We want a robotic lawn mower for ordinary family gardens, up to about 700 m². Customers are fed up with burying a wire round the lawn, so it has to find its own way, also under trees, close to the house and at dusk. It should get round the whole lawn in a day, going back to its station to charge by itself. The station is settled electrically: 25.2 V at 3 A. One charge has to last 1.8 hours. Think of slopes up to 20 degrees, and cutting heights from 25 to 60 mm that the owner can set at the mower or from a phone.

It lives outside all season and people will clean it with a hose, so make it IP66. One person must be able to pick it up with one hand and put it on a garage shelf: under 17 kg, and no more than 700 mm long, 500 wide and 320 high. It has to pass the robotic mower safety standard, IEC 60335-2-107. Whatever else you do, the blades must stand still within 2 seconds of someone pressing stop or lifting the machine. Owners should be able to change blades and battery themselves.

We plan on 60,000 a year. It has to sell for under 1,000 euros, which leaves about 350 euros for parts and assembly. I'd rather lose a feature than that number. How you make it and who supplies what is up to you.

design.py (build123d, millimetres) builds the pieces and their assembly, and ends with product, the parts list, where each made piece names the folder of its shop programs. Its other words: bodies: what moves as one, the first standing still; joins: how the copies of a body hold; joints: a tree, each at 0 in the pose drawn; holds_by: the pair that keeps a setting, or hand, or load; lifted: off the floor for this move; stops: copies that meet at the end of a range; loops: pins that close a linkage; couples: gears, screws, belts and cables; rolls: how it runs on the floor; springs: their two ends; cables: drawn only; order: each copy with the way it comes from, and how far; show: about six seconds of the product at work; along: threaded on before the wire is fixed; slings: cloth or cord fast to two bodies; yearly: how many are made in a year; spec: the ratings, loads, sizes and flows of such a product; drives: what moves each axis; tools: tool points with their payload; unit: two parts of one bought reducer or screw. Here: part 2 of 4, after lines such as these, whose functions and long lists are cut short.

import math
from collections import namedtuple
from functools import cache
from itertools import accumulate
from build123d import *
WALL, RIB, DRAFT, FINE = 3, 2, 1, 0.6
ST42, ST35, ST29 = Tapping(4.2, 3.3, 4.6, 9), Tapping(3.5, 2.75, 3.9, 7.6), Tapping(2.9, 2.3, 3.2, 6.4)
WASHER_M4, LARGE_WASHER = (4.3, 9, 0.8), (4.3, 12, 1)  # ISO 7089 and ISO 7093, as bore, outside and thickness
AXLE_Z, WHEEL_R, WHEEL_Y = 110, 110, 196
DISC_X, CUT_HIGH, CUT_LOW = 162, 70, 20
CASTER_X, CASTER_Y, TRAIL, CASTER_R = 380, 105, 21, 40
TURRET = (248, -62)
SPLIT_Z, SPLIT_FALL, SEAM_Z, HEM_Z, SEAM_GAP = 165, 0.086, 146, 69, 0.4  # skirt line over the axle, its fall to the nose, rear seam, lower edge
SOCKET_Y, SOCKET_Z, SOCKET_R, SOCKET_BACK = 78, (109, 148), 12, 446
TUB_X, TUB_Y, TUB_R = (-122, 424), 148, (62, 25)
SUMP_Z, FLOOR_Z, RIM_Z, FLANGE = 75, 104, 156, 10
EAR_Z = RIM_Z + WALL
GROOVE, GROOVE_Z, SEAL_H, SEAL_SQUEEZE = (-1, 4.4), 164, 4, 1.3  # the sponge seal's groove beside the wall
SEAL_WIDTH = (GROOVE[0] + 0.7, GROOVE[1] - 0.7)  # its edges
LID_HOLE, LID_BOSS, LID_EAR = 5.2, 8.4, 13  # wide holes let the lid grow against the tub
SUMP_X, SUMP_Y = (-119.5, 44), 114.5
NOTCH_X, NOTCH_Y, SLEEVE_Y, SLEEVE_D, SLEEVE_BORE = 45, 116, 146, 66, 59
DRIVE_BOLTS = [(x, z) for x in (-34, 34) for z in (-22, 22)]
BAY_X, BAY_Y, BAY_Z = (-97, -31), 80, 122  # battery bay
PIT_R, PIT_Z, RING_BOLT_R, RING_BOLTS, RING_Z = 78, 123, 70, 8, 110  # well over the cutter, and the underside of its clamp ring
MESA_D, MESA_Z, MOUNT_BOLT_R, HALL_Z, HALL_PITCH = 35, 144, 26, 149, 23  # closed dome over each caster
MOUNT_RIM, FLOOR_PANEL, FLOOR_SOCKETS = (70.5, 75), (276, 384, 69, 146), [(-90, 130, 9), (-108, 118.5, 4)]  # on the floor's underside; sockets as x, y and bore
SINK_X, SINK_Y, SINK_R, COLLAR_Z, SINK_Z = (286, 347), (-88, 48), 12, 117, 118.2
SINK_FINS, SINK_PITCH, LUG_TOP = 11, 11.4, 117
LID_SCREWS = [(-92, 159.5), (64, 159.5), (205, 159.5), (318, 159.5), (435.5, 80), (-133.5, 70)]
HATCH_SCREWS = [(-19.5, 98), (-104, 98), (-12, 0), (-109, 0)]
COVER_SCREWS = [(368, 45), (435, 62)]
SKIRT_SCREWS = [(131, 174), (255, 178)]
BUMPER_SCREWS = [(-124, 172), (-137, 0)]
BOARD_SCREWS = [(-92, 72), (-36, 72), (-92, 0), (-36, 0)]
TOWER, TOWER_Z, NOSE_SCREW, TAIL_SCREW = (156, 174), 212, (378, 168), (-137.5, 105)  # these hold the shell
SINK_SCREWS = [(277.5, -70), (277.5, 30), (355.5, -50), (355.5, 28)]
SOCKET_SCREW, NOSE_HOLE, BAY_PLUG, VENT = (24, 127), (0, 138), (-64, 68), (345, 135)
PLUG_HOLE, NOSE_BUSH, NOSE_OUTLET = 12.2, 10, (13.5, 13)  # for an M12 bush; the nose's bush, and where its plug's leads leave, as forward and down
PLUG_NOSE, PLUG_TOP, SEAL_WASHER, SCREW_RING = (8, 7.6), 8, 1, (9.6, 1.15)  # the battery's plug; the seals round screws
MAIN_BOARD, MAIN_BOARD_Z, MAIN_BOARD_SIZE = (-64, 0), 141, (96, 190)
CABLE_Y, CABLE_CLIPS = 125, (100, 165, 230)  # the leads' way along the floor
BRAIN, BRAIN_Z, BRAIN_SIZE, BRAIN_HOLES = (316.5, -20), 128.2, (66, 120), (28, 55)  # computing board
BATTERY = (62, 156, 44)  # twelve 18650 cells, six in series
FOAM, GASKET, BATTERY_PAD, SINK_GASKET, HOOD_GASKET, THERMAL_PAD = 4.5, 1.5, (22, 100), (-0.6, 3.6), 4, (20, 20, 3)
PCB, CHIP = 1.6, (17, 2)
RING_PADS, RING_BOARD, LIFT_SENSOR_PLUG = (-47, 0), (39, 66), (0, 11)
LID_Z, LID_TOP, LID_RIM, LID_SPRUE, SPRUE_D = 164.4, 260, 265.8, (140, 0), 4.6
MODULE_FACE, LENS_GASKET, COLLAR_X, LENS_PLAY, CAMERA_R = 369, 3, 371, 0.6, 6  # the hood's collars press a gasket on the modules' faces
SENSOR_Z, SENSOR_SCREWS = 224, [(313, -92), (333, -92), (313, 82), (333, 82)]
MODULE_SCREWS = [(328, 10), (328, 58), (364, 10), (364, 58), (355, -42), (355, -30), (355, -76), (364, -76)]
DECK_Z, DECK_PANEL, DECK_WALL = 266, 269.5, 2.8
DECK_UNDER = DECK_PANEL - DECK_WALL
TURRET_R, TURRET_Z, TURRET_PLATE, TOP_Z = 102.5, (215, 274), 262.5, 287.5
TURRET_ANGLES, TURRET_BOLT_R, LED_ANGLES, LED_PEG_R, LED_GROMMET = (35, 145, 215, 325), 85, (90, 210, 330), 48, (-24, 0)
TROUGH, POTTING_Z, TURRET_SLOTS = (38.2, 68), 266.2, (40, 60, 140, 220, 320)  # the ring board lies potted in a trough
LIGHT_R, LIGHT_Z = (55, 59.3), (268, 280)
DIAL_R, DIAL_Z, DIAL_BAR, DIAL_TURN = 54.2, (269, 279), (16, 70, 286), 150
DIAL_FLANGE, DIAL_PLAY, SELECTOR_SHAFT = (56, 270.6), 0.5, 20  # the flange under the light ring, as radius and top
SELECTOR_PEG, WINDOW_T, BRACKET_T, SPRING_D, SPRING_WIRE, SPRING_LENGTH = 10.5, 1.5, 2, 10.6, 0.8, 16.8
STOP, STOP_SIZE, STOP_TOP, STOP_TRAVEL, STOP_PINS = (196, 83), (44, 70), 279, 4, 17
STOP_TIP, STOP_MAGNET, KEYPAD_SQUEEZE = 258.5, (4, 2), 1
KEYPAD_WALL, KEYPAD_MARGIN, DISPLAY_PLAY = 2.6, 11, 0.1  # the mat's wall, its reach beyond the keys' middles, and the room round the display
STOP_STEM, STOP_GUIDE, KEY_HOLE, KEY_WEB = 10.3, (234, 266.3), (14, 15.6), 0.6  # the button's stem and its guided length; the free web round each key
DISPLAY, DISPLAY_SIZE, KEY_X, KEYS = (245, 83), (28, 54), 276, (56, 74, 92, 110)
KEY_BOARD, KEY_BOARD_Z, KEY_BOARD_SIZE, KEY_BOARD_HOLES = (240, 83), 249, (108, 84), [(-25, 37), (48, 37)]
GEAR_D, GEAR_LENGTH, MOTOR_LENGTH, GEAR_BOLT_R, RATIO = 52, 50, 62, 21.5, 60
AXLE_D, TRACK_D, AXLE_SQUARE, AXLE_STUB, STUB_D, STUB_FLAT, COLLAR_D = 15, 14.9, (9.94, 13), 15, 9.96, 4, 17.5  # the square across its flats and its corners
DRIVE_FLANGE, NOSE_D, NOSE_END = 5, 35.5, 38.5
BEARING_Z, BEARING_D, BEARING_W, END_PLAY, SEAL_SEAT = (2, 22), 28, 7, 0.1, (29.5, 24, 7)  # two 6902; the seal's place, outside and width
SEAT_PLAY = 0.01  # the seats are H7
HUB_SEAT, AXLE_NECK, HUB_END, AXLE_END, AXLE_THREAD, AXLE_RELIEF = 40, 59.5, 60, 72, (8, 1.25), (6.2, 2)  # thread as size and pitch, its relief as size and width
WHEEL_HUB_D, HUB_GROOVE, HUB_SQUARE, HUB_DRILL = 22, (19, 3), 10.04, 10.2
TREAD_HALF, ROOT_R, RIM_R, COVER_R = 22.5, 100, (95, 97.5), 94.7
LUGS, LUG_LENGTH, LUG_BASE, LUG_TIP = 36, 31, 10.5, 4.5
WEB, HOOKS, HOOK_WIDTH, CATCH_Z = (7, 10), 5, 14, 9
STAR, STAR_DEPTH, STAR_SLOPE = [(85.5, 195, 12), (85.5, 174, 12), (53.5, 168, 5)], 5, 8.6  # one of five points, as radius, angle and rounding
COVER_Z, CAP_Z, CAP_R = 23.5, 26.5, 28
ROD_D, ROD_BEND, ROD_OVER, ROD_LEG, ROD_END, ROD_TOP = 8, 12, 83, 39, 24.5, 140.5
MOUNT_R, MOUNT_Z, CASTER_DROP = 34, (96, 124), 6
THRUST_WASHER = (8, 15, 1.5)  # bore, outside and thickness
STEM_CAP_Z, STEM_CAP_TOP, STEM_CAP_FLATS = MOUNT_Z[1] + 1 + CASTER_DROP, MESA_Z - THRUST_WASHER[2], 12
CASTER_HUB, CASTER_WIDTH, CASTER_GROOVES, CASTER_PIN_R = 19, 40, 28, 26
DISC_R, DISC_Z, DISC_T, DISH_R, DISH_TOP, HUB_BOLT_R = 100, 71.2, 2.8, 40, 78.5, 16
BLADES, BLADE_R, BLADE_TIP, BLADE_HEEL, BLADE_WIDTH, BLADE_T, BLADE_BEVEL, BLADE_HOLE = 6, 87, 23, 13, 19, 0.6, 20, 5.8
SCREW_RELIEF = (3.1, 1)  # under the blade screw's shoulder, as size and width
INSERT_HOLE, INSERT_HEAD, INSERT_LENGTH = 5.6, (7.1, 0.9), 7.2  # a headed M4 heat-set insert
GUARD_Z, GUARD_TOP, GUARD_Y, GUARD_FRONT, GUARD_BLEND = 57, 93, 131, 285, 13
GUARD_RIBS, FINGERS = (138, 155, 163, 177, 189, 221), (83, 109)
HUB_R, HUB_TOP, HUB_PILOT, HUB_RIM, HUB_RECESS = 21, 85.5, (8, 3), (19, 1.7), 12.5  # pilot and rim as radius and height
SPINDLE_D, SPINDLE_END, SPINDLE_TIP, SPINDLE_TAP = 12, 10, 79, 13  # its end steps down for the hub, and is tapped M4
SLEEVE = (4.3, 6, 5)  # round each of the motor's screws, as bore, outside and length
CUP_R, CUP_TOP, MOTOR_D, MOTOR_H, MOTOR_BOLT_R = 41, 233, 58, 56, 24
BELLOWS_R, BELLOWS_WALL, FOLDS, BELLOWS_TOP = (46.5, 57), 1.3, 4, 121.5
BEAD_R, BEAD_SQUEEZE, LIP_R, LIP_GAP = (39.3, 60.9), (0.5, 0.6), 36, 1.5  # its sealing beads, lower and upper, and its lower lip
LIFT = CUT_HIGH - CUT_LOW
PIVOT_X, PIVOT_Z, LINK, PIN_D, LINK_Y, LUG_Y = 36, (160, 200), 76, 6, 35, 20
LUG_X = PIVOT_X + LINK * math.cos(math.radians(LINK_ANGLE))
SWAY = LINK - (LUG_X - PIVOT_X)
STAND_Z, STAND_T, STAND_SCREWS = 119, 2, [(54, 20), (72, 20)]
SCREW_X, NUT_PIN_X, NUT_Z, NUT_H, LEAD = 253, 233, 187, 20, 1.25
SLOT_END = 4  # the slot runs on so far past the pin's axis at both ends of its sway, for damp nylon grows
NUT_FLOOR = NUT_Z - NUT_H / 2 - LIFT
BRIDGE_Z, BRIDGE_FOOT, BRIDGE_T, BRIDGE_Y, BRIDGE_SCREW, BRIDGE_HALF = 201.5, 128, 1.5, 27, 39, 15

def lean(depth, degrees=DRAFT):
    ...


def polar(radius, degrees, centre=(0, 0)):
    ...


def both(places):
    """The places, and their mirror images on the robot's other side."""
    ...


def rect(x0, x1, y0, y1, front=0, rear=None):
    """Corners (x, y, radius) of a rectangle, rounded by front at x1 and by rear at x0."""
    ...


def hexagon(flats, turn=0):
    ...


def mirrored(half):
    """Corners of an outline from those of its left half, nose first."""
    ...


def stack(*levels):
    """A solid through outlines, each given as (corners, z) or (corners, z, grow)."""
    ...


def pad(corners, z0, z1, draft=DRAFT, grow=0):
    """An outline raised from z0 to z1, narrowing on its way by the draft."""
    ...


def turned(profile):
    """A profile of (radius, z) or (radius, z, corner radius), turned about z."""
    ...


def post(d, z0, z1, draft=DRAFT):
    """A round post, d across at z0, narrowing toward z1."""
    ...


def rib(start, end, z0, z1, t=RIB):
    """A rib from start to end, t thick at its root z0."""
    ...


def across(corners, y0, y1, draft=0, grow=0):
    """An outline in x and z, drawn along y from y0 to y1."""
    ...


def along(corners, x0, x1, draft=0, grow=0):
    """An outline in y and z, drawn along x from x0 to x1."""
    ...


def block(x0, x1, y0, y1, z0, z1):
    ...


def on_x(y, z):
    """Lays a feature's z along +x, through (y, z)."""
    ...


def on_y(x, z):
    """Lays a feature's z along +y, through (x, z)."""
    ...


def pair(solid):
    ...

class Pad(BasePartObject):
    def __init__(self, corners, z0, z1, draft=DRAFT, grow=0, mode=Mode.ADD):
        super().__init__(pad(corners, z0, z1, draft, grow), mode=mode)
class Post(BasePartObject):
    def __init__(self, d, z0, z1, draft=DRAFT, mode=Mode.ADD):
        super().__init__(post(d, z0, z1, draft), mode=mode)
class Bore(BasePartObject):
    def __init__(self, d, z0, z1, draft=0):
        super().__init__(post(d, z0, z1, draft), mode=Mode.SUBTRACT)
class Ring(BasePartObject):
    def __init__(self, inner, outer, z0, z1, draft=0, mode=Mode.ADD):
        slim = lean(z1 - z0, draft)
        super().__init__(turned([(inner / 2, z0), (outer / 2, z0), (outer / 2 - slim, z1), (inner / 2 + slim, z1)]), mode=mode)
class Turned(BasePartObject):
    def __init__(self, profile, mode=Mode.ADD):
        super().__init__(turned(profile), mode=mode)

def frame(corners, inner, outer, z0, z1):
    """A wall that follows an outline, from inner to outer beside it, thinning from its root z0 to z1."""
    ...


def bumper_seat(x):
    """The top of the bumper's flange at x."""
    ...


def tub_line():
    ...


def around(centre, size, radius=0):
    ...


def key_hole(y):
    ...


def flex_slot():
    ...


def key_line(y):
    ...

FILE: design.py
def keypad_line():
    """Close round the display and the keys, so that the deck's screws stand near its wall."""
    (x, y), (a, b) = DISPLAY, (size / 2 + DISPLAY_PLAY + KEYPAD_WALL for size in DISPLAY_SIZE)
    keys = rect(KEY_X - KEYPAD_MARGIN, KEY_X + KEYPAD_MARGIN, KEYS[0] - KEYPAD_MARGIN, KEYS[-1] + KEYPAD_MARGIN, 5)
    return [(x - a, y - b, 3), (KEY_X - KEYPAD_MARGIN, y - b, 2), *keys, (KEY_X - KEYPAD_MARGIN, y + b, 2), (x - a, y + b, 3)]


@cache
def make_keypad():
    """One silicone mat: the four keys, a bed for the display, and two walls that seal under the deck, one round all and one between keys and display."""
    x, reach = DISPLAY[0] + DISPLAY_SIZE[0] / 2 + DISPLAY_PLAY + RIB / 2, DISPLAY_SIZE[1] / 2 + KEYPAD_WALL / 2
    with BuildPart() as keypad:
        Pad(keypad_line(), LID_TOP, DECK_UNDER + KEYPAD_SQUEEZE)
        Pad(keypad_line(), LID_TOP + 1.2, 270, -DRAFT, -KEYPAD_WALL, mode=Mode.SUBTRACT)
        add(rib((x, DISPLAY[1] - reach), (x, DISPLAY[1] + reach), LID_TOP + 1, DECK_UNDER + KEYPAD_SQUEEZE))
        for y in KEYS:
            Pad(key_hole(y), LID_TOP + KEY_WEB, LID_TOP + 2, -DRAFT, mode=Mode.SUBTRACT)
            Pad(key_line(y), LID_TOP + KEY_WEB, DECK_PANEL + 2.2, 2)
        with Locations(*[(KEY_X, y) for y in KEYS]):
            Post(4.5, LID_TOP, KEY_BOARD_Z + PCB + 5.2, 2)  # reaches the switch
        Pad(flex_slot(), LID_TOP, LID_TOP + 1.2, 0, mode=Mode.SUBTRACT)
    return keypad.part


@cache
def make_stop_button():
    line, foot = around((0, 0), STOP_SIZE, 8), DECK_UNDER - 2
    with BuildPart() as button:
        add(stack((line, foot), (line, STOP_TOP - 3, -0.4), (line, STOP_TOP - 0.8, -1.4), (line, STOP_TOP, -3.6)))
        Pad(line, foot, DECK_UNDER, grow=2)
        add(stack((line, foot, -2), (line, STOP_TOP - 3.6, -2.4), (line, STOP_TOP - 2.2, -4)), mode=Mode.SUBTRACT)
        with Locations((0, STOP_PINS), (0, -STOP_PINS)):  # spring pins that carry the magnets and end the stroke
            Post(8.4, STOP_TOP - 2, STOP_TIP)
            Bore(STOP_MAGNET[0] + 0.1, STOP_TIP, STOP_TIP + STOP_MAGNET[1])
            Bore(3.4, STOP_TIP + STOP_MAGNET[1], STOP_TOP - 2.2, FINE)
        Post(STOP_STEM, STOP_TOP - 2, STOP_GUIDE[0], FINE)  # the stem keeps it level wherever it is pressed
        Bore(STOP_STEM - 3, STOP_GUIDE[0], STOP_TOP - 2.2, FINE)
    return button.part


def make_stop_spring():
    with BuildPart() as spring:
        Ring(SPRING_D - 2 * SPRING_WIRE, SPRING_D, 0, SPRING_LENGTH)
    return spring.part


def turret_clearance():
    """The lid's room in the turret, whose wall hangs down only outside the lid."""
    side = -TUB_Y - TURRET[1]
    return along([(side + 0.6, TURRET_Z[0] - 5), (150, TURRET_Z[0] - 5), (150, LID_TOP), (side + 1.7, LID_TOP)], -150, 150)


def turret_drain():
    """Leads the rain that has run off the potting out over the lid's edge."""
    return pad(rect(-6, 6, -96, -74, 2), LID_TOP, TURRET_PLATE, 0)


def turret_pegs():
    return [Pos(*polar(LED_PEG_R, angle)) * post(3, TURRET_PLATE, TURRET_PLATE + 2.8) for angle in LED_ANGLES]


@cache
def make_turret():
    r, (low, high), (inner, outer) = TURRET_R, TURRET_Z, TROUGH
    with BuildPart() as turret:
        Turned([(inner - 2, LID_TOP), (r - 2.8, LID_TOP), (r - 2.2, low), (r + 0.4, low), (r - 0.4, high), (r - 2.6, high), (r - 2.8, TURRET_PLATE), (inner - 2, TURRET_PLATE)])
        add([turret_clearance(), turret_drain()], mode=Mode.SUBTRACT)
        Ring(2 * inner - 4, 2 * inner, TURRET_PLATE, LIGHT_Z[0] + 0.4, DRAFT)  # the trough's walls and the board's pegs; the outer wall carries the light ring
        Ring(2 * outer, 2 * outer + 4, TURRET_PLATE, LIGHT_Z[0], DRAFT)
        add(turret_pegs())
        with PolarLocations(outer + 1, 6, 30):  # the rain that passes the dial leaves by these gaps
            Pad(around((0, 0), (6, 14)), POTTING_Z, LIGHT_Z[0] + 1, -DRAFT, mode=Mode.SUBTRACT)
        add([Rot(0, 0, angle) * pad(rect(r - 4, r + 1, -3, 3), high - 1.4, high + 1, -DRAFT) for angle in TURRET_SLOTS], mode=Mode.SUBTRACT)
        with Locations(*[polar(TURRET_BOLT_R, angle) for angle in TURRET_ANGLES]):
            Bore(ST35.clear, LID_TOP, TURRET_PLATE)
    return turret.part


def make_potting():
    """Clear resin, poured over the ring board and its soldered lead."""
    with BuildPart() as potting:
        Ring(2 * TROUGH[0], 2 * TROUGH[1], TURRET_PLATE, POTTING_Z, -DRAFT)
        add([Pos(0, 0, TURRET_PLATE) * make_ring(2 * RING_BOARD[0], 2 * RING_BOARD[1], PCB), *turret_pegs()], mode=Mode.SUBTRACT)
    return potting.part


@cache
def make_turret_ring():
    r, rim, lip = TURRET_R, TURRET_Z[1], LIGHT_R[1] + 0.2
    with BuildPart() as ring:
        Turned([(r, rim), (r - 0.15, rim + 6.5, 1), (76.5, TOP_Z + 0.2, 6), (lip + 0.2, LIGHT_Z[1], 1), (lip, LIGHT_Z[0] + 2), (lip + 2, LIGHT_Z[0] + 2),
                (lip + 2.3, LIGHT_Z[1] - 1.8), (76.7, TOP_Z - 2.6, 4), (r - 2.6, rim + 4.6), (r - 2.4, rim)])
        with Locations(*[polar(TURRET_BOLT_R, angle) for angle in TURRET_ANGLES]):
            Post(ST35.boss, TOP_Z - 3.8, TURRET_PLATE)
            Bore(ST35.pilot, TURRET_PLATE, TOP_Z - 4.8, FINE)
    return ring.part


def make_light_ring():
    """A step in its bore shuts the dial's flange in."""
    (inner, outer), (low, high), (wide, step) = LIGHT_R, LIGHT_Z, (size + DIAL_PLAY for size in DIAL_FLANGE)
    with BuildPart() as ring:
        Turned([(inner, step), (wide, step), (wide + 0.1, low), (71, low), (71, low + 2), (outer - 0.3, low + 2), (outer - 0.5, high - 0.4, 0.8), (inner + 0.3, high - 0.4, 0.8)])
    return ring.part


@cache
def make_dial():
    (low, top), (wide, long, crest) = DIAL_Z, DIAL_BAR
    bar, seat = around((0, 0), (wide, long), 7.5), LID_TOP - WALL + SELECTOR_SHAFT
    with BuildPart() as dial:
        Turned([(0, top), (DIAL_R - 0.2, top, 1.5), (DIAL_R, DIAL_FLANGE[1]), DIAL_FLANGE, (DIAL_FLANGE[0], low), (DIAL_R - 2.2, low), (DIAL_R - 2.4, top - 2.4), (0, top - 2.4)])
        add(stack((bar, top - 1), (bar, crest - 1.2, -0.6), (bar, crest, -2)))
        add(stack((bar, top - 3, -2.2), (bar, crest - 2.3, -2.8)), mode=Mode.SUBTRACT)
        Post(11.4, crest - 2, low)  # hub, tight on the selector's flatted shaft and seated on its end
        add(dee(5.94, 4.44, low, seat), mode=Mode.SUBTRACT)
        add(Pos(-0.6, 0) * post(4, seat, crest - 2.3), mode=Mode.SUBTRACT)
    return dial.part


def dee(d, flat_size, z0, z1):
    """A round of diameter d with one flat toward +x."""
    return post(d, z0, z1, 0) - block(flat_size - d / 2, d, -d, d, min(z0, z1), max(z0, z1))


def sensor_plate_line():
    return rect(305, MODULE_FACE, -99, 89, 3)


def make_sensor_bracket():
    """Holds lamp, camera and LiDAR in line with each other and takes their heat."""
    with BuildPart() as bracket:
        Pad(sensor_plate_line(), SENSOR_Z - BRACKET_T, SENSOR_Z, 0)
        for places, d in ((SENSOR_SCREWS, ST42.clear), (MODULE_SCREWS, 3.4)):
            with Locations(*places):
                Bore(d, SENSOR_Z - BRACKET_T, SENSOR_Z)
    return bracket.part


# ---------------------------------------------------------------- chassis

def sump_line():
    return rect(*SUMP_X, -SUMP_Y, SUMP_Y, 4, 10)


def sump_ramp(wall=0):
    """The slope behind the cutter, between the two drives."""
    x, y = 8 - 1.5 * wall, 78 + wall
    return stack((rect(x, 90, -y, y, 0, 12 + wall), SUMP_Z - 1), (rect(x + 34, 90, -y + 1, y - 1, 0, 12 + wall), FLOOR_Z + wall))


def bay_line():
    return rect(*BAY_X, -BAY_Y, BAY_Y, 5)


def sink_line():
    return rect(*SINK_X, *SINK_Y, SINK_R)


def drive_notch(grow=0):
    """The left drive's recess in the tub's side, formed by a slide."""
    return across(rect(-NOTCH_X, NOTCH_X, SUMP_Z - 10, RIM_Z - 0.5, 0.8), NOTCH_Y, TUB_Y + 70, -DRAFT, grow)


def sleeve_bore():
    return on_y(0, AXLE_Z) * post(SLEEVE_BORE, SLEEVE_Y, NOTCH_Y - 7, FINE)


def nose_hole():
    return on_x(*NOSE_HOLE) * post(PLUG_HOLE, TUB_X[1] + 2, TUB_X[1] - 5, 0)


def caster_places():
    return [Pos(CASTER_X, CASTER_Y), Pos(CASTER_X, -CASTER_Y)]


def mount_screws():
    return both([polar(MOUNT_BOLT_R, angle, (CASTER_X, CASTER_Y)) for angle in (0, 120, 240)])


def hall_screws():
    return both([(CASTER_X + side * HALL_PITCH / 2, CASTER_Y) for side in (1, -1)])


def ring_screws():
    return [polar(RING_BOLT_R, (k + 0.5) * 360 / RING_BOLTS, (DISC_X, 0)) for k in range(RING_BOLTS)]


@cache
def tub_body(wall=0):
    """The tub's outside, or what lies that deep inside it."""
    top = [(tub_line(), RIM_Z + 20, lean(20) - wall)] if wall else [(tub_line(), RIM_Z - 0.4), (tub_line(), RIM_Z, FLANGE - 2.4)]
    main = stack((tub_line(), FLOOR_Z + wall, -lean(RIM_Z - FLOOR_Z) - wall), *top)
    sump = pad(sump_line(), FLOOR_Z + wall + 1, SUMP_Z + wall, grow=-wall) - sump_ramp(wall)
    if wall:
        notches = pair(pad(rect(-NOTCH_X - wall - 0.8, NOTCH_X + wall + 0.8, NOTCH_Y - wall - 0.5, 200, 3), FLOOR_Z, RIM_Z + wall, FINE))
    else:
        notches = pair(drive_notch())
    hollows = [pad(bay_line(), SUMP_Z - 1, BAY_Z + wall, grow=wall), pad(sink_line(), FLOOR_Z - 1, COLLAR_Z if wall else 125, grow=wall),
               Pos(DISC_X, 0) * post(2 * (PIT_R + wall), FLOOR_Z - 1, PIT_Z + wall), *[place * post(MESA_D + 2 * wall, FLOOR_Z - 1, MESA_Z + wall) for place in caster_places()]]
    return main.cut(*notches).fuse(sump).cut(*hollows)


def tub_ears():
    """Plates at the rim's level that carry the shell, the skirt and the bumper."""
    y = TUB_Y + FLANGE - 1
    gusset = [(112, y), (116, 182, 4), (TOWER[0] + 8, 184, 10), (196, y)]
    tab = lambda at, root, half: [(p.X, p.Y, r) for way in [(Vector(*at) - Vector(*root)).normalized()] for side in [Vector(-way.Y, way.X) * half]
                                  for p, r in ((Vector(*root) - side, 0), (Vector(*at) + way * half - side, half - 0.5), (Vector(*at) + way * half + side, half - 0.5), (Vector(*root) + side, 0))]
    tabs = [tab(SKIRT_SCREWS[1], (SKIRT_SCREWS[1][0], y), 7), tab(NOSE_SCREW, (374, y - 4), 7), tab(BUMPER_SCREWS[0], (-111, 151), 6), tab(TAIL_SCREW, (-130, TAIL_SCREW[1]), 6)]
    guard = [(-104, y), (-100, 170, 3), (118, 170), (118, y)]  # keeps the wheel's dirt from the seal
    return [*[ear for line in (gusset, guard, *tabs) for ear in pair(pad(line, RIM_Z, EAR_Z, 0))], pad(tab(BUMPER_SCREWS[1], (-131, 0), 6), RIM_Z, EAR_Z, 0)]


def tub_ribs():
    """Under the left half of the flange, the gusset and the floor behind the drive."""
    wall = TUB_Y - 2.2
    flange = [rib((x, wall), (x, TUB_Y + 7), RIM_Z + 1, RIM_Z - 22, 1.9) for x in (-68, 82, 104, 126, 146, 166, 186, 222, 240, 274, 296, 338, 358)]
    gusset = [rib((x, TUB_Y + 5), (x, y), RIM_Z + 1, RIM_Z - 2.5, 1.6) for x, y in ((146, 181), (170, 176), (182, 166))]
    gusset += [rib(*ends, RIM_Z + 1, RIM_Z - 2, 1.6) for ends in (((116, 162), (183, 162)), ((116.5, TUB_Y + 5), (116.5, 162)), ((135, TUB_Y + 5), (135, 162)))]
    tabs = [rib((x + side * 5.8, wall), (x + shift + side * 5.8, y), RIM_Z + 1, RIM_Z - 3, 1.6) for x, shift, y in ((SKIRT_SCREWS[1][0], 0, 171), (373.5, 3, 161)) for side in (1, -1)]
    floor = [rib((x, SUMP_Y - 2), (x, TUB_Y - 4), FLOOR_Z + 1, FLOOR_Z - 10) for x in (-49, -62, -78, -104)]
    return [*flange, *gusset, *tabs, *floor, rib((-48.5, 130), (-112, 130), FLOOR_Z + 1, FLOOR_Z - 9)]


def floor_relief():
    """On the floor's underside: a raised panel at the front left, a rim round each caster's mount and the heat sink, and four blind sockets' bosses."""
    floor = pad(tub_line(), FLOOR_Z + 1, FLOOR_Z - 6, grow=-1.5)
    panel = pad(rect(*FLOOR_PANEL, 2), FLOOR_Z + 1, FLOOR_Z - 1.2) - Pos(*VENT) * post(8, FLOOR_Z, FLOOR_Z - 2, -DRAFT)
    relief = []
    for place, extra in zip(caster_places(), ([panel], [])):
        rim = place * post(MOUNT_RIM[1], FLOOR_Z + 1, FLOOR_Z - 3)
        relief += [solid for part in (rim, *extra) for solid in ((part - place * post(MOUNT_RIM[0], FLOOR_Z + 1, FLOOR_Z - 4, -DRAFT)) & floor).solids()]
    (x, y, d), (back, side, small) = FLOOR_SOCKETS
    bosses = [Pos(x, y) * post(d + 4, FLOOR_Z + 1, FLOOR_Z - 9.5), pad(rect(back - small / 2 - 2, back + 4, SUMP_Y - 2, side + small / 2 + 2, 0, 3), FLOOR_Z + 1, FLOOR_Z - 9.5)]
    return [*relief, frame(sink_line(), 0.4, 2, FLOOR_Z, FLOOR_Z - 1.5), *[solid for boss in bosses for solid in pair(boss)]]


def inner_ribs():
    """In the left half: ribs that stiffen the floor and the side wall, and forks that hold the leads."""
    floor, wall = FLOOR_Z + WALL - 1, TUB_Y - WALL - 0.4
    cross = [rib((x, y), (x, CABLE_Y - 6), floor, floor + 17) for x, y in zip(CABLE_CLIPS, (50, PIT_R + 1.5, 41.5))]
    sides_ = [rib((x, CABLE_Y + 6), (x, wall + 1.2), floor, RIM_Z - 12, 2.4) for x in (*CABLE_CLIPS, 295)]
    return [*cross, *sides_, rib((55, 98), (345, 98), floor, floor + 10)]


@cache
def make_tub():
    inside = FLOOR_Z + WALL
    with BuildPart() as tub:
        add(tub_body())
        Pad(tub_line(), RIM_Z, EAR_Z, 0, FLANGE)
        add(tub_body(WALL), mode=Mode.SUBTRACT)
        add([frame(tub_line(), GROOVE[0] - 1.8, GROOVE[0], EAR_Z, GROOVE_Z), frame(tub_line(), GROOVE[1], GROOVE[1] + RIB, EAR_Z, GROOVE_Z)])
        add([*tub_ears(), *[Pos(*p) * post(LID_EAR, RIM_Z, EAR_Z, 0) for p in both(LID_SCREWS)]])
        add([r for left in (*tub_ribs(), *inner_ribs()) for r in pair(left)])
        add(floor_relief())
        add([*pair(drive_notch()), *[Pos(x, y) * post(d, FLOOR_Z - 11, FLOOR_Z) for x, y, d in both(FLOOR_SOCKETS)]], mode=Mode.SUBTRACT)
        # drive sleeves, with four screw bosses each
        sleeve = [on_y(0, AXLE_Z) * post(SLEEVE_D, NOTCH_Y - 3, SLEEVE_Y, FINE)]
        for x, z in DRIVE_BOLTS:
            sleeve += [on_y(x, AXLE_Z + z) * post(ST42.boss - 0.4, NOTCH_Y - 3, SLEEVE_Y, FINE), on_y(0, AXLE_Z) * rib((0.78 * x, 0.78 * z), (0.95 * x, 0.95 * z), NOTCH_Y - 3, SLEEVE_Y - 1, 2.6)]
        add([s for left in sleeve for s in pair(left)])
        add([*pair(sleeve_bore()), *[s for x, z in DRIVE_BOLTS for s in pair(on_y(x, AXLE_Z + z) * post(ST42.pilot, SLEEVE_Y, NOTCH_Y - 0.5, FINE))]], mode=Mode.SUBTRACT)
        # the socket's bosses and the front cover's lugs
        with Locations(*[on_x(side * SOCKET_SCREW[0], SOCKET_SCREW[1]) for side in (1, -1)]):
            Post(ST35.boss, TUB_X[1] - 2, SOCKET_BACK, FINE)
            Bore(ST35.pilot, SOCKET_BACK, TUB_X[1] - 0.5, FINE)
        lug = COVER_SCREWS[1]
        add(pair(rib((TUB_X[1] - 2, lug[1]), (lug[0] - 2.5, lug[1]), LUG_TOP, FLOOR_Z, 2.4)))
        with Locations(*both([lug])):
            Post(ST35.boss, LUG_TOP, FLOOR_Z)
            Bore(ST35.pilot, FLOOR_Z, LUG_TOP - 2, FINE)
        # blind bosses for screws that come from below, so that none pierces the sealed room
        blind = [(Pos(*p), size, mouth, depth) for places, size, mouth, depth in (
            (both(HATCH_SCREWS), ST35, SUMP_Z, 10.8), (both(COVER_SCREWS[:1]), ST35, FLOOR_Z, 11), (mount_screws(), ST35, FLOOR_Z, 11), (both(SKIRT_SCREWS), ST42, RIM_Z, 14)) for p in places]
        add([at * post(size.boss, mouth + WALL, mouth + depth + 2) for at, size, mouth, depth in blind])
        add([at * post(size.pilot, mouth, mouth + depth, FINE) for at, size, mouth, depth in blind], mode=Mode.SUBTRACT)
        with Locations(*ring_screws()):  # the clamp ring's bosses, and a lip that keeps the bellows' bead in
            Post(ST35.boss, PIT_Z, RING_Z + WALL)
            Bore(ST35.pilot, RING_Z + WALL, PIT_Z + 1, FINE)
        with Locations((DISC_X, 0)):
            Ring(2 * BEAD_R[1] - 8, 2 * BEAD_R[1] - 3.6, PIT_Z, BELLOWS_TOP, DRAFT)
        add([Pos(x, y) * post(ST42.boss - 0.6, RIM_Z, bumper_seat(x) + 0.03) for x, y in both(BUMPER_SCREWS)])
        with Locations(*both(BUMPER_SCREWS)):
            Bore(ST42.pilot, SEAM_Z - 2, RIM_Z + 1, FINE)
        # bosses for what stands inside
        standing = [(Pos(*p), size, root, mouth) for places, size, root, mouth in (
            (both(BOARD_SCREWS), ST29, BAY_Z + WALL, MAIN_BOARD_Z), (SINK_SCREWS, ST35, inside, SINK_Z),
            (both(STAND_SCREWS), ST42, inside, STAND_Z), (both([(SCREW_X, BRIDGE_SCREW)]), ST42, inside, BRIDGE_FOOT)) for p in places]
        add([at * post(size.boss, root - 1, mouth, FINE) for at, size, root, mouth in standing])
        add([at * post(size.pilot, mouth, root - 0.6, FINE) for at, size, root, mouth in standing], mode=Mode.SUBTRACT)
        with Locations(*hall_screws()):  # these hang into the domes, to keep each Hall switch close to its magnet
            Post(ST29.boss, MESA_Z + WALL, HALL_Z, FINE)
            Post(ST29.boss - 0.4, MESA_Z, HALL_Z - 8.6, FINE)
            Bore(ST29.pilot, HALL_Z, HALL_Z - 7, FINE)
        with Locations(*caster_places()):  # a seat for each caster's thrust washer, and room over its magnet
            Ring(THRUST_WASHER[1] - 0.24, THRUST_WASHER[1] + 3.6, MESA_Z, STEM_CAP_TOP + 0.2)
            Bore(THRUST_WASHER[0], MESA_Z, MESA_Z + 1, DRAFT)
        with Locations((SCREW_X, 0)):  # seat of the lead screw's foot bush
            Post(14, inside - 1, NUT_FLOOR - 1, FINE)
            Bore(8, NUT_FLOOR - 1, inside, FINE)
        with Locations(*both([TOWER])):
            Post(16, EAR_Z, TOWER_Z, FINE)
            Post(13.6, RIM_Z, RIM_Z - 2)
            Bore(10.4, RIM_Z - 2, TOWER_Z - WALL, FINE)
            Bore(ST42.clear, TOWER_Z - WALL, TOWER_Z)
        holes = ((both(LID_SCREWS), LID_HOLE, RIM_Z), (both([NOSE_SCREW, TAIL_SCREW]), ST42.clear, RIM_Z), ([(DISC_X, 0)], 2 * CUP_R + 13, PIT_Z), ([BAY_PLUG], PLUG_HOLE, BAY_Z), (both([VENT]), 4, FLOOR_Z))
        add([nose_hole(), *[Pos(*p) * post(d, z, z + WALL, 0) for places, d, z in holes for p in places]], mode=Mode.SUBTRACT)
    return tub.part


def make_main_seal():
    with BuildPart() as seal:
        Pad(tub_line(), EAR_Z, EAR_Z + SEAL_H, 0, SEAL_WIDTH[1])
        Pad(tub_line(), EAR_Z, EAR_Z + SEAL_H, 0, SEAL_WIDTH[0], mode=Mode.SUBTRACT)
    return seal.part

def hatch_dish():
    return rect(BAY_X[0] - 4, BAY_X[1] + 6, -BAY_Y - 8, BAY_Y + 8, 5)


@cache
def make_battery_hatch():
    low = SUMP_Z - WALL
    with BuildPart() as hatch:
        Pad(mirrored([(-3, 0, 200), (-11, 108, 10), (-114, 108, 12), (-119, 0, 200)]), SUMP_Z, low, 0)
        add(stack((hatch_dish(), low, 4), (hatch_dish(), HEM_Z + 0.2, 1.2)))
        add(stack((hatch_dish(), SUMP_Z, 1.5), (hatch_dish(), low)), mode=Mode.SUBTRACT)
        Pad(rect(BAY_X[0] + 6, BAY_X[1] - 2, -BAY_Y, BAY_Y, 2), HEM_Z, HEM_Z + 0.5, 0, mode=Mode.SUBTRACT)  # a field for the rating plate
        for y in range(-84, 85, 24):  # skids that keep the tail off the ground
            add(stack((rect(-116.5 + abs(y) / 30, -96, y - 1.2, y + 1.2), HEM_Z + 4), (rect(-116 + abs(y) / 30, -110, y - 0.9, y + 0.9), 58 + 4 * (abs(y) > 70))) - pad(hatch_dish(), low - 1, 80, 0, 0.5))
        with Locations(*both(HATCH_SCREWS)):
            Ring(8.6, 11.4, low, low - 1.5)
            Bore(8.6, low, HEM_Z)
            Bore(ST35.clear, low, SUMP_Z)
    return hatch.part


def gasket_window():
    return around((sum(BAY_X) / 2, 0), (BATTERY[0] - 10, BATTERY[1] - 10), 5)


def make_hatch_gasket():
    """Seals the bay, and cushions the battery's edge from below."""
    with BuildPart() as gasket:
        Pad(hatch_dish(), 0, FOAM, 0, -0.3)
        Pad(gasket_window(), 0, FOAM, 0, mode=Mode.SUBTRACT)
    return gasket.part


def make_battery_pad():
    with BuildPart() as foam:
        Pad(around((0, 0), BATTERY_PAD, 4), 0, FOAM, 0)
    return foam.part


def cover_line():
    return mirrored([(455, 68, 4), (434, 80, 3), (421, 80, 2), (412, 66, 8), (358, 66, 9)])


def cover_dish():
    return rect(386, 428, -55, 55, 3, 16)


@cache
def make_front_cover():
    low = FLOOR_Z - WALL
    with BuildPart() as cover:
        Pad(cover_line(), FLOOR_Z, low - 4)
        Pad(cover_line(), low, low - 5, -DRAFT, -RIB, mode=Mode.SUBTRACT)
        Pad(cover_dish(), low, 91, 6)
        add([rib((359, y), (387.5, y), low, low - 3.5, 1.6) for y in (-22, 0, 22)])
        add(rib((441, -75), (441, 75), low, low - 3.5, 1.6))
        add([r for ends in (((379, 45), (379, 65)), ((398, 54), (398, 65)), ((373, 45), (389, 45))) for r in pair(rib(*ends, low, low - 3.5, 1.6))])
        Pad(cover_dish(), FLOOR_Z, 93.6, 6, -2.4, mode=Mode.SUBTRACT)
        with Locations(*both(COVER_SCREWS)):
            Ring(8.6, 11.4, low, low - 2.5)
            Bore(ST35.clear, low, FLOOR_Z)
    return cover.part


def brain_screws():
    return [(BRAIN[0] + a * BRAIN_HOLES[0], BRAIN[1] + b * BRAIN_HOLES[1]) for a in (1, -1) for b in (1, -1)]


def heat_sink_casting():
    top, middle = SINK_Z + WALL, sum(SINK_Y) / 2
    with BuildPart() as sink:
        Pad(rect(SINK_X[0] - 14, SINK_X[1] + 14, SINK_Y[0] - 7, SINK_Y[1] + 7, 18, 8), SINK_Z, top, 3)
        for k in range(SINK_FINS):
            y = middle + (k - SINK_FINS // 2) * SINK_PITCH
            Pad(rect(SINK_X[0] + 2 + 1.5 * (k in (0, SINK_FINS - 1)), SINK_X[1] - 2 - 1.5 * (k in (0, SINK_FINS - 1)), y - 1.7, y + 1.7, 1.6), SINK_Z, FLOOR_Z - 1, 2.6)
        for y in (SINK_Y[0] + 3.6, SINK_Y[1] - 3.6):  # a short fin at each end
            Pad(around((sum(SINK_X) / 2, y), (29, 3.4), 1.6), SINK_Z, FLOOR_Z - 1, 2.6)
        Pad(around(BRAIN, (26, 26), 3), top, top + 3.2, 8)  # under the processor, with a seat for the pad
        Pad(around(BRAIN, (20.2, 20.2), 1), top + 2.4, top + 3.2, -8, mode=Mode.SUBTRACT)
        with Locations(*brain_screws()):
            Post(6.8, top, BRAIN_Z, 2)
        with Locations(*SINK_SCREWS):
            Bore(ST35.clear + 0.4, SINK_Z, top, 3)
    return sink.part


@cache
def make_heat_sink():
    with BuildPart() as sink:
        add(heat_sink_casting())
        with Locations(*brain_screws()):
            Bore(3, BRAIN_Z, BRAIN_Z - 6.2)
            Turned([(0, BRAIN_Z - 6.2), (1.25, BRAIN_Z - 6.2), (1.25, BRAIN_Z - 7.8), (0, BRAIN_Z - 8.55)], mode=Mode.SUBTRACT)
    return sink.part


def make_sink_gasket():
    with BuildPart() as gasket:
        Pad(sink_line(), 0, GASKET, 0, SINK_GASKET[1])
        Pad(sink_line(), 0, GASKET, 0, SINK_GASKET[0], mode=Mode.SUBTRACT)
    return gasket.part


def make_thermal_pad():
    with BuildPart() as soft:
        Pad(around((0, 0), THERMAL_PAD[:2], 1), 0, THERMAL_PAD[2], 0)
    return soft.part


# ---------------------------------------------------------------- drive and wheel; z runs outward along the axle

def gear_bolts():
    return [polar(GEAR_BOLT_R, angle) for angle in (45, 135, 225, 315)]


def drive_casting():
    """The bearing housing as it leaves the die, with stock in its bores."""
    line = rect(-41, 41, -34.5, 34.5, 9)
    with BuildPart() as casting:
        Pad(line, 0, 10, 2)
        Pad(line, DRIVE_FLANGE, 11, -4, -2.6, mode=Mode.SUBTRACT)
        Post(NOSE_D, DRIVE_FLANGE, NOSE_END, 1.6)
        Ring(GEAR_D + 0.4, SLEEVE_BORE - 0.5, 0, -3, 3)  # centres the gearbox, and the housing in its sleeve
        Ring(59.4, 64.8, 0, 1.55, 4, mode=Mode.SUBTRACT)  # O-ring groove
        Turned([(0, 0), (13.7, 0), (12.8, 28.7), (11.6, 28.7), (11.35, 36.1), (8.6, 36.1), (8.5, NOSE_END), (0, NOSE_END)], mode=Mode.SUBTRACT)
        with Locations(*DRIVE_BOLTS, *gear_bolts()):
            Bore(5, 0, DRIVE_FLANGE, 3)
    return casting.part


def housing_bore():
    """Both bearings' seat and the seal's, each with its lead-in, as radius and depth."""
    r, step, seal, floor = (BEARING_D + SEAT_PLAY) / 2, BEARING_Z[1] + BEARING_W + END_PLAY, SEAL_SEAT[1] / 2 - 0.005, SEAL_SEAT[0] + SEAL_SEAT[2]
    return [(r + 0.6, 0), (r, 0.6), (r, step), (seal + 0.5, step), (seal, step + 1), (seal, floor)]


@cache
def make_drive_housing():
    with BuildPart() as housing:
        add(drive_casting())
        Turned([(0, 0), *housing_bore(), (0, housing_bore()[-1][1])], mode=Mode.SUBTRACT)
    return housing.part


@cache
def make_axle():
    """A bearing is pressed on from either end, against the collar; the seal's track is smaller, so that the outer one passes it freely."""
    r, stub, track, (flats, corners), neck = AXLE_D / 2, STUB_D / 2, TRACK_D / 2, AXLE_SQUARE, AXLE_NECK
    thread, root, start, (inner, outer) = AXLE_THREAD[0] / 2, AXLE_RELIEF[0] / 2, AXLE_NECK + AXLE_RELIEF[1], BEARING_Z
    with BuildPart() as axle:
        Turned([(0, -AXLE_STUB), (stub - 0.5, -AXLE_STUB), (stub, -AXLE_STUB + 0.5), (stub, 0), (r - 0.5, 0), (r, 1), (r, inner + BEARING_W), (COLLAR_D / 2, inner + BEARING_W),
                (COLLAR_D / 2, outer), (r, outer), (r, outer + BEARING_W), (track, outer + BEARING_W + 0.3), (track, HUB_SEAT - 1.5), (track - 0.4, HUB_SEAT), (corners / 2, HUB_SEAT),
                (corners / 2, neck - 1.9), (corners / 2 - 1.9, neck), (root, neck), (root, start), (thread, start), (thread, AXLE_END - 1), (thread - 1, AXLE_END), (0, AXLE_END)])
        with PolarLocations(0, 4):
            Pad(rect(flats / 2, 9, -9, 9), HUB_SEAT, neck, 0, mode=Mode.SUBTRACT)
        Pad(rect(-9, 9, STUB_FLAT, 9), -AXLE_STUB, -1, 0, mode=Mode.SUBTRACT)
    return axle.part


def hub_ends():
    """The wheel hub's two faces, from the wheel's middle."""
    return HUB_SEAT + SLEEVE_Y - WHEEL_Y, HUB_END + SLEEVE_Y - WHEEL_Y


def hub_blank():
    (seat, end), r, root, half = hub_ends(), WHEEL_HUB_D / 2, HUB_GROOVE[0] / 2, HUB_GROOVE[1] / 2
    return turned([(0, seat), (r, seat), (r, -half), (root, -half), (root, half), (r, half), (r, end), (0, end)])


@cache
def make_wheel_hub():
    """Knurled steel, moulded into the wheel: it takes the axle's square, and the nut clamps it on the axle's shoulder."""
    with BuildPart() as hub:
        add(hub_blank())
        Bore(HUB_DRILL, *hub_ends())
        Pad(around((0, 0), (HUB_SQUARE, HUB_SQUARE)), *hub_ends(), 0, mode=Mode.SUBTRACT)
    return hub.part


def hook_window():
    """Lets the mould form the ledge that one of the cover's hooks catches under."""
    half = HOOK_WIDTH / 2 + 1
    return (turned([(88, -TREAD_HALF - 1), (RIM_R[0] + 1.1, -TREAD_HALF - 1), (RIM_R[0] + 0.7, CATCH_Z + 2), (88.6, CATCH_Z + 2)]) & pad(rect(80, 100, -half - 0.4, half + 0.4), -TREAD_HALF - 1, CATCH_Z + 2, FINE)).solid()


@cache
def make_wheel_body():
    (inner, outer), half, (low, high) = RIM_R, TREAD_HALF - 1.5, WEB
    (seat, end), boss = hub_ends(), WHEEL_HUB_D / 2 + WALL
    with BuildPart() as wheel:
        Turned([(0, seat), (boss - 0.3, seat), (boss, low), (inner - 0.5, low), (inner, -half), (outer - 0.3, -half), (outer, low), (outer - 0.2, half), (inner + 0.1, half), (inner - 0.05, high), (0, end)])
        Ring(41, 46.6, low, -17, DRAFT)  # shrouds the housing's nose
        add([Rot(0, 0, 36 * k + 18) * rib((boss - 1, 0), (22, 0), low + 1, seat + 1, 2.4) for k in range(10)])
        Ring(140, 145, low, -17, DRAFT)
        add([Rot(0, 0, 18 * k) * rib((22, 0), (inner + 0.5 if k % 2 else 71.2, 0), low + 1, -16, 2.6) for k in range(20)])
        add([Rot(0, 0, 36 * k) * pad(rect(outer - 1, outer + 1, -2, 2), low, low - 20) for k in range(10) if k % 2])  # keys for the tread
        add([Rot(0, 0, 360 / HOOKS * k) * hook_window() for k in range(HOOKS)], mode=Mode.SUBTRACT)
        add(hub_blank(), mode=Mode.SUBTRACT)
    return wheel.part


def lug_notch(way):
    return across([(ROOT_R + 4, way * 9.5), (WHEEL_R + 1, way * 8), (WHEEL_R + 1, way * 15.5), (ROOT_R + 4, way * 14.5)], -9, 9)


def lug(way):
    """One lug on +x, flush with the tread's side toward way; it has a notch, and its other end slopes."""
    line = [(ROOT_R - 1.5, -LUG_BASE / 2 - 0.4), (WHEEL_R, -LUG_TIP / 2), (WHEEL_R, LUG_TIP / 2), (ROOT_R - 1.5, LUG_BASE / 2 + 0.4)]
    side, other = way * TREAD_HALF, way * (TREAD_HALF - LUG_LENGTH)
    whole = stack((line, other, -lean(other, FINE)), (line, 0), (line, side, -lean(side, FINE)))
    slope = across([(ROOT_R + 1, other), (WHEEL_R + 1, other), (WHEEL_R + 1, other + way * 4.5)], -9, 9)
    return whole.cut(lug_notch(way), slope).solid()


@cache
def make_tread():
    half = TREAD_HALF
    with BuildPart() as tread:
        Turned([(RIM_R[1] - 1, -half), (ROOT_R - 0.4, -half), (ROOT_R, 0), (ROOT_R - 0.4, half), (RIM_R[0] + 0.3, half), (RIM_R[0] + 0.3, half - 2), (RIM_R[1] - 1, half - 2)])
        for k, way in enumerate((1, -1)):
            with PolarLocations(0, LUGS // 2, k * 360 / LUGS):
                add(lug(way))
        add(make_wheel_body(), mode=Mode.SUBTRACT)
    return tread.part


def star():
    return [(*polar(radius, angle - 72 * k), rounding) for k in range(5) for radius, angle, rounding in STAR]


@cache
def make_wheel_cover():
    r, t, floor = COVER_R, 2.2, COVER_Z - STAR_DEPTH
    with BuildPart() as cover:
        Turned([(0, COVER_Z), (r - 0.1, COVER_Z, 1.5), (r, COVER_Z - 4.5), (r - 1.9, COVER_Z - 4.5), (r - 2, COVER_Z - t), (0, COVER_Z - t)])
        add(stack((star(), COVER_Z - t + 0.1, 1.0), (star(), floor - t, 1.2 - STAR_SLOPE)))
        add(stack((star(), COVER_Z + 0.1), (star(), floor, -STAR_SLOPE)), mode=Mode.SUBTRACT)
        Turned([(0, floor - 1), (CAP_R + 0.1, floor - 1), (CAP_R - 0.3, CAP_Z - 3, 1), (CAP_R - 4.5, CAP_Z, 1), (0, CAP_Z)])
        Turned([(0, floor - t), (CAP_R - t, floor - t), (CAP_R - t - 0.3, CAP_Z - 4.2), (CAP_R - 5.2, CAP_Z - t), (0, CAP_Z - t)], mode=Mode.SUBTRACT)
        hook = turned([(r - 1.9, COVER_Z - 4.5), (r, COVER_Z - 4.5), (r + 0.1, CATCH_Z + 2), (r + 0.9, CATCH_Z + 1.9), (r + 0.9, CATCH_Z + 1.2), (r - 0.3, CATCH_Z - 1.5), (r - 1.6, CATCH_Z - 1.5)])
        with PolarLocations(0, HOOKS):
            add(hook & stack(*[(rect(80, 100, -HOOK_WIDTH / 2, HOOK_WIDTH / 2), z, grow) for z, grow in ((CATCH_Z - 2, -0.1), (COVER_Z - 4, 0.15))]))
        with PolarLocations(62, HOOKS, 184):  # feet that stand on the wheel's web
            Pad(rect(-6, 6, -0.8, 0.8), floor - 1, WEB[1])
    return cover.part


# ---------------------------------------------------------------- caster; the stem's axis is z, through the origin

def rod_corners():
    return [(0, 0, ROD_TOP), (0, 0, ROD_OVER), (0, -ROD_LEG, ROD_OVER), (-TRAIL, -ROD_LEG, CASTER_R), (-TRAIL, ROD_END, CASTER_R)]


@cache
def make_caster_rod():
    with BuildPart() as rod:
        with BuildLine():
            FilletPolyline(*rod_corners(), radius=ROD_BEND)
        with BuildSketch(Plane.XY.offset(ROD_TOP)):
            Circle(ROD_D / 2)
        sweep()
    return rod.part


def mount_bore():
    (low, high), seat = MOUNT_Z, 4.96  # the bushes are pressed in
    return turned([(0, low), (seat, low), (seat, low + 7), (4.6, low + 7), (4.5, FLOOR_Z + 6), (4.6, high - 7), (seat, high - 7), (seat, high), (0, high)])


@cache
def make_caster_mount():
    low, high = MOUNT_Z
    plate = FLOOR_Z - WALL
    with BuildPart() as mount:
        Turned([(0, low), (7.9, low), (8, plate), (MOUNT_R - 2.2, plate), (MOUNT_R - 2, low + 1), (MOUNT_R - 0.2, low + 1), (MOUNT_R, FLOOR_Z), (7.9, FLOOR_Z), (7.5, high), (0, high)])
        Ring(MESA_D - 4.4, MESA_D - 0.5, FLOOR_Z, FLOOR_Z + 3)  # pilot in the tub's dome
        add([Rot(0, 0, angle) * rib((7, 0), (MOUNT_R - 1, 0), plate, low + 1.5, 1.6) for angle in range(30, 360, 60)])
        add(mount_bore(), mode=Mode.SUBTRACT)
        with PolarLocations(MOUNT_BOLT_R, 3):
            Ring(8, 12.6, plate, plate - 2.5)
            Bore(ST35.clear, plate, FLOOR_Z)
    return mount.part


def make_stem_cap():
    """Its faced top carries the nose on the thrust washer, and its foot stops the stem's drop; the magnet sits in its top."""
    with BuildPart() as cap:
        Pad(hexagon(STEM_CAP_FLATS), STEM_CAP_Z, STEM_CAP_TOP, 0)
        Bore(ROD_D, STEM_CAP_Z, STEM_CAP_TOP)
    return cap.part


def caster_room():
    """Reaches to the middle of the half's wall."""
    return turned([(0, -1), (35, -1), (34.7, 12), (30.5, 16.2), (0, 16.2)])


@cache
def make_caster_half():
    """One of two like halves that are welded together; z is the axle. Rim and ribs bear the melt of the tyre."""
    with BuildPart() as half:
        Turned([(4.5, 0), (7.4, 0), (7.6, 15, 1), (29.6, 15, 2), (32.8, 11, 2), (33, 0), (36, 0), (35.8, 12.4), (31, 17.4), (17.4, 17.4), (16.6, 22.5), (14.8, 22.5), (14.2, 17.4),
                (8, 17.4), (7.8, CASTER_HUB), (5.03, CASTER_HUB), (4.96, CASTER_HUB - 7), (4.65, CASTER_HUB - 7)])
        add([Rot(0, 0, angle) * (rib((6.5, 0), (36, 0), 16, 0, 1.7) & caster_room()) for angle in range(0, 360, 30)])
        fillet([edge for edge in half.edges(Select.NEW) if edge.center().Z > 1], 0.6)  # the ribs' roots
        with PolarLocations(CASTER_PIN_R, 2, 60):  # pins that locate the other half, and sockets for its pins
            Post(2.6, 15.5, -2, FINE)
        with PolarLocations(CASTER_PIN_R, 2, -60):
            Post(4.8, 15.5, 0, FINE)
            Bore(2.4, 0, 7, FINE)
    return half.part


def caster_halves():
    return [Location(), Rot(180, 0, 0)]


@cache
def make_caster_tyre():
    r, half = CASTER_R, CASTER_WIDTH / 2
    with BuildPart() as tyre:
        Turned([(36, 0), (35.8, 12.4), (31, 17.4), (30.4, 17.4), (30.6, half), (r - 3.2, half, 6), (r + 1.25, 0, 50), (r - 3.2, -half, 6), (30.6, -half), (30.4, -17.4), (31, -17.4), (35.8, -12.4)])
        groove = [(rect(r - depth, r + 3, -0.8, 0.8), z, abs(z) / 60) for z, depth in ((-half, 4.8), (-10, 1.8), (0, 1.1), (10, 1.8), (half, 4.8))]
        with PolarLocations(0, CASTER_GROOVES, 180 / CASTER_GROOVES):
            add(stack(*groove), mode=Mode.SUBTRACT)
    return tyre.part


# ---------------------------------------------------------------- cutter; z is the spindle, through the origin, at its highest

def guard_line():
    return mirrored([(GUARD_FRONT + 20 - DISC_X, GUARD_Y), (128 - DISC_X, GUARD_Y, 24), (70 - DISC_X, 97, 6), (47 - DISC_X, 76, 8)])


def guard_body(wall=0):
    """The guard's outside, or what lies that deep under it; its sides blend into its top."""
    grow, top = 0.6 - wall * 2.8 / WALL, GUARD_TOP - wall
    sides_ = pad([*guard_line()[:2], (12 - DISC_X, 63), (12 - DISC_X, -63), *guard_line()[-2:]], GUARD_Z - bool(wall), top, grow=grow)
    blends = [edge for edge in sides_.edges().group_by(Axis.Z)[-1] if abs(edge.center().Y) > 60]
    return (sides_.fillet(GUARD_BLEND - wall, blends) & pad(guard_line(), GUARD_Z - 1, top, 0, grow + 0.1) & pad(rect(47 - DISC_X, 200, -200, 200), GUARD_Z - 1, top, grow=grow)).solid()


def guard_mouths():
    """Open at the front, where the grass comes in, and at the back."""
    front, lip = GUARD_FRONT - DISC_X, 256 - DISC_X
    nose = across([(lip, GUARD_TOP + 1), (front + 30, GUARD_TOP + 1), (front + 30, 40), (front - 14, 40), (front - 14, GUARD_Z), (front, GUARD_Z, 10), (front + 0.3, 72, 4)], -160, 160)
    mouth = pad(mirrored([(front + 40, GUARD_Y - 3), (lip, GUARD_Y - 3), (lip, 72), (232 - DISC_X, 56)]), GUARD_TOP, GUARD_TOP - WALL, 0)
    gap = pad(rect(lip, front + 40, 3 - GUARD_Y, GUARD_Y - 3), GUARD_TOP - GUARD_BLEND - 1, GUARD_TOP, -FINE, -0.2)
    return [nose, mouth, gap, pad(rect(0 - DISC_X, 75 - DISC_X, -140, 140), GUARD_TOP - WALL, 50, -DRAFT)]


def motor_bolts():
    return [polar(MOTOR_BOLT_R, angle) for angle in (45, 135, 225, 315)]


@cache
def make_guard():
    under, front, lip = GUARD_TOP - WALL, GUARD_FRONT - DISC_X, 256 - DISC_X
    with BuildPart() as guard:
        add(guard_body())
        Pad(guard_line(), GUARD_Z, GUARD_Z + WALL, 0, 9)
        add([r for x in GUARD_RIBS for r in pair(rib((x - DISC_X, GUARD_Y - 1.5), (x - DISC_X, GUARD_Y + 8), GUARD_Z + 1, 80))])
        add(guard_body(WALL), mode=Mode.SUBTRACT)
        add(guard_mouths(), mode=Mode.SUBTRACT)
        add(pair((rib((lip - 1.5, 73), (lip - 1.5, GUARD_Y - 1.5), under + 1, 77, 2.6) & guard_body(WALL / 2)).solid()))
        for y in FINGERS:
            finger = pad([(lip - 1.5, y - 4.2), (front, y - 1.1), (front, y + 1.1), (lip - 1.5, y + 4.2)], under, 72, FINE)
            add(pair(finger - pad([(lip + 0.5, y - 2.2), (lip + 15, y - 0.8), (lip + 15, y + 0.8), (lip + 0.5, y + 2.2)], 72, under - 2, FINE)))
        for angle in (30, 90, 150, 210, 270, 330):
            add(Rot(0, 0, angle) * rib((68, 0), (116 if angle % 90 == 0 else 80 if angle in (30, 330) else 112, 0), GUARD_TOP, GUARD_TOP + 6))
        Ring(134, 138, GUARD_TOP, GUARD_TOP + 7, DRAFT)
        Bore(28.6, under, GUARD_TOP)
        with Locations(*motor_bolts()):  # a pressed-in sleeve and a sunk washer at each screw, so that it clamps metal on metal
            Bore(SLEEVE[1] - 0.08, under, GUARD_TOP)
            Bore(WASHER_M4[1] + 0.6, under, GUARD_TOP + WALL - SLEEVE[2])
    return guard.part


@cache
def make_disc():
    t, top = DISC_T, DISH_TOP
    with BuildPart() as disc:
        Turned([(0, top - 6), (11.2, top - 6), (11.5, top - t), (DISH_R - 5, top - t, 3), (DISH_R, DISC_Z, 3), (DISC_R, DISC_Z), (DISC_R - 0.15, top), (DISC_R - 2.2, top), (DISC_R - 2.4, DISC_Z + t),
                (DISH_R + 1.1, DISC_Z + t), (DISH_R - 3.9, top), (8.1, top), (8.05, top - 3.4), (0, top - 3.4)])
        add([Rot(0, 0, angle) * rib((DISH_R - 1.5, 0), (DISC_R - 1.5, 0), DISC_Z + t - 0.3, top - 1) for angle in range(0, 360, 180 // BLADES)])
        with PolarLocations(BLADE_R, BLADES):
            Post(2 * INSERT_HOLE + 0.3, DISC_Z + t - 1, top + 2.5)
            Bore(INSERT_HOLE, DISC_Z, DISC_Z + INSERT_LENGTH + 0.8)  # takes a brass insert, whose head seats the screw's shoulder
            Bore(INSERT_HEAD[0] + 0.2, DISC_Z, DISC_Z + INSERT_HEAD[1])
        with PolarLocations(HUB_BOLT_R, 3):
            Bore(4.4, top - t, top)
    return disc.part


def blade_line():
    half = BLADE_WIDTH / 2
    return [(BLADE_TIP, -half, 0.5), (BLADE_TIP, half, 0.5), (7 - BLADE_HEEL, half, 0.5), (-BLADE_HEEL, 5, 0.5), (-BLADE_HEEL, -5, 0.5), (7 - BLADE_HEEL, -half, 0.5)]


def make_blade():
    half, run = BLADE_WIDTH / 2, BLADE_T / math.tan(math.radians(BLADE_BEVEL))
    with BuildPart() as blade:
        Pad(blade_line(), 0, BLADE_T, 0)
        Bore(BLADE_HOLE, 0, BLADE_T)
        add(pair(along([(half, 0), (half, BLADE_T), (half - run, BLADE_T)], -BLADE_HEEL, BLADE_TIP)), mode=Mode.SUBTRACT)  # both edges are ground
    return blade.part


def make_blade_screw():
    """Points up; its shoulder seats on the insert at z = 0 and leaves the blade free."""
    root, start = SCREW_RELIEF[0] / 2, SCREW_RELIEF[1]
    with BuildPart() as screw:
        Turned([(0, -3.8), (3.7, -3.8), (4.5, -2.8), (4.5, -1.2), (2.75, -1.2), (2.75, 0), (root, 0), (root, start), (2, start), (2, 6), (0, 6)])
        Pad(hexagon(3), -3.8, -1.8, 0, mode=Mode.SUBTRACT)
    return screw.part


@cache
def make_disc_hub():
    low, top, r = DISH_TOP, HUB_TOP, SPINDLE_END / 2
    with BuildPart() as hub:  # its raised rim runs round the seal's boss and throws the grass off
        Turned([(r, low), (HUB_RECESS / 2, low), (HUB_RECESS / 2, low - HUB_PILOT[1]), (HUB_PILOT[0] - 0.4, low - HUB_PILOT[1]), (HUB_PILOT[0], low - HUB_PILOT[1] + 0.4), (HUB_PILOT[0], low), (HUB_R, low), (HUB_R, top + HUB_RIM[1]),
                (HUB_RIM[0], top + HUB_RIM[1]), (HUB_RIM[0], top), (r + 0.3, top), (r, top - 0.3)])
        with PolarLocations(HUB_BOLT_R, 3):
            Bore(4, low, top)
        with Locations(on_x(0, (low + top) / 2)):
            Bore(4, -HUB_R, -r + 1)
    return hub.part


# ---------------------------------------------------------------- lift

def lug_places():
    """Where the links hold the carrier, about the spindle."""
    return [(LUG_X - DISC_X, z + LIFT / 2) for z in PIVOT_Z]


def cup_room():
    r, floor = CUP_R - WALL, GUARD_TOP + WALL
    return turned([(0, floor), (r - 4, floor), (r, floor + 2), (r + lean(CUP_TOP - floor, FINE), CUP_TOP + 1), (0, CUP_TOP + 1)])


def seal_room():
    return turned([(0, HUB_TOP), (SPINDLE_D / 2 + 1, HUB_TOP), (SPINDLE_D / 2 + 1, HUB_TOP + 2), (11, HUB_TOP + 2), (11, GUARD_TOP + WALL), (0, GUARD_TOP + WALL)])


def carrier_blank():
    """The motor's cup as moulded, with the pivots cored small."""
    pin, low = NUT_PIN_X - DISC_X, GUARD_TOP + LIP_GAP
    with BuildPart() as cup:
        Turned([(0, HUB_TOP + 0.5), (14, HUB_TOP + 0.5), (14.15, GUARD_TOP), (LIP_R - 0.4, GUARD_TOP), (LIP_R - 0.4, low), (CUP_R, low), (CUP_R + lean(CUP_TOP - low, FINE), CUP_TOP), (0, CUP_TOP)])
        for x, z in lug_places():
            add([half for solid in (on_y(x, z) * post(12, 0, LUG_Y), across(rect(x + 4, x + 19, z - 1.6, z + 1.6), 0, LUG_Y - 2, FINE)) for half in pair(solid)])
            add(across([(x + 4, z - 4), (x + 10, z - 12), (x + 10, z + 7.5), (x + 4, z + 4)], -1.3, 1.3))
        add(across([(CUP_R - 1, NUT_Z - 8), (pin + 7, NUT_Z - 8, 4), (pin + 7, NUT_Z + 7, 4), (CUP_R - 1, NUT_Z + 42)], -2, 2))
        add([cup_room(), seal_room()], mode=Mode.SUBTRACT)
        add(across(rect(pin - SWAY - SLOT_END, pin + SLOT_END, NUT_Z - 2.6, NUT_Z + 2.6, 2.55), -2, 2), mode=Mode.SUBTRACT)
        add([half for x, z in lug_places() for half in pair(on_y(x, z) * post(PIN_D - 0.9, 0, LUG_Y, -FINE))], mode=Mode.SUBTRACT)
        with Locations(*motor_bolts()):
            Bore(SLEEVE[1] + 0.2, GUARD_TOP, GUARD_TOP + WALL)
            Bore(SCREW_RING[0], GUARD_TOP + WALL, GUARD_TOP + WALL - SCREW_RING[1])  # an O-ring seals each screw's hole against the motor
    return cup.part


@cache
def make_carrier():
    with BuildPart() as cup:
        add(carrier_blank())
        with Locations(*[on_y(*place) for place in lug_places()]):
            Bore(PIN_D + 0.1, -LUG_Y, LUG_Y)
    return cup.part
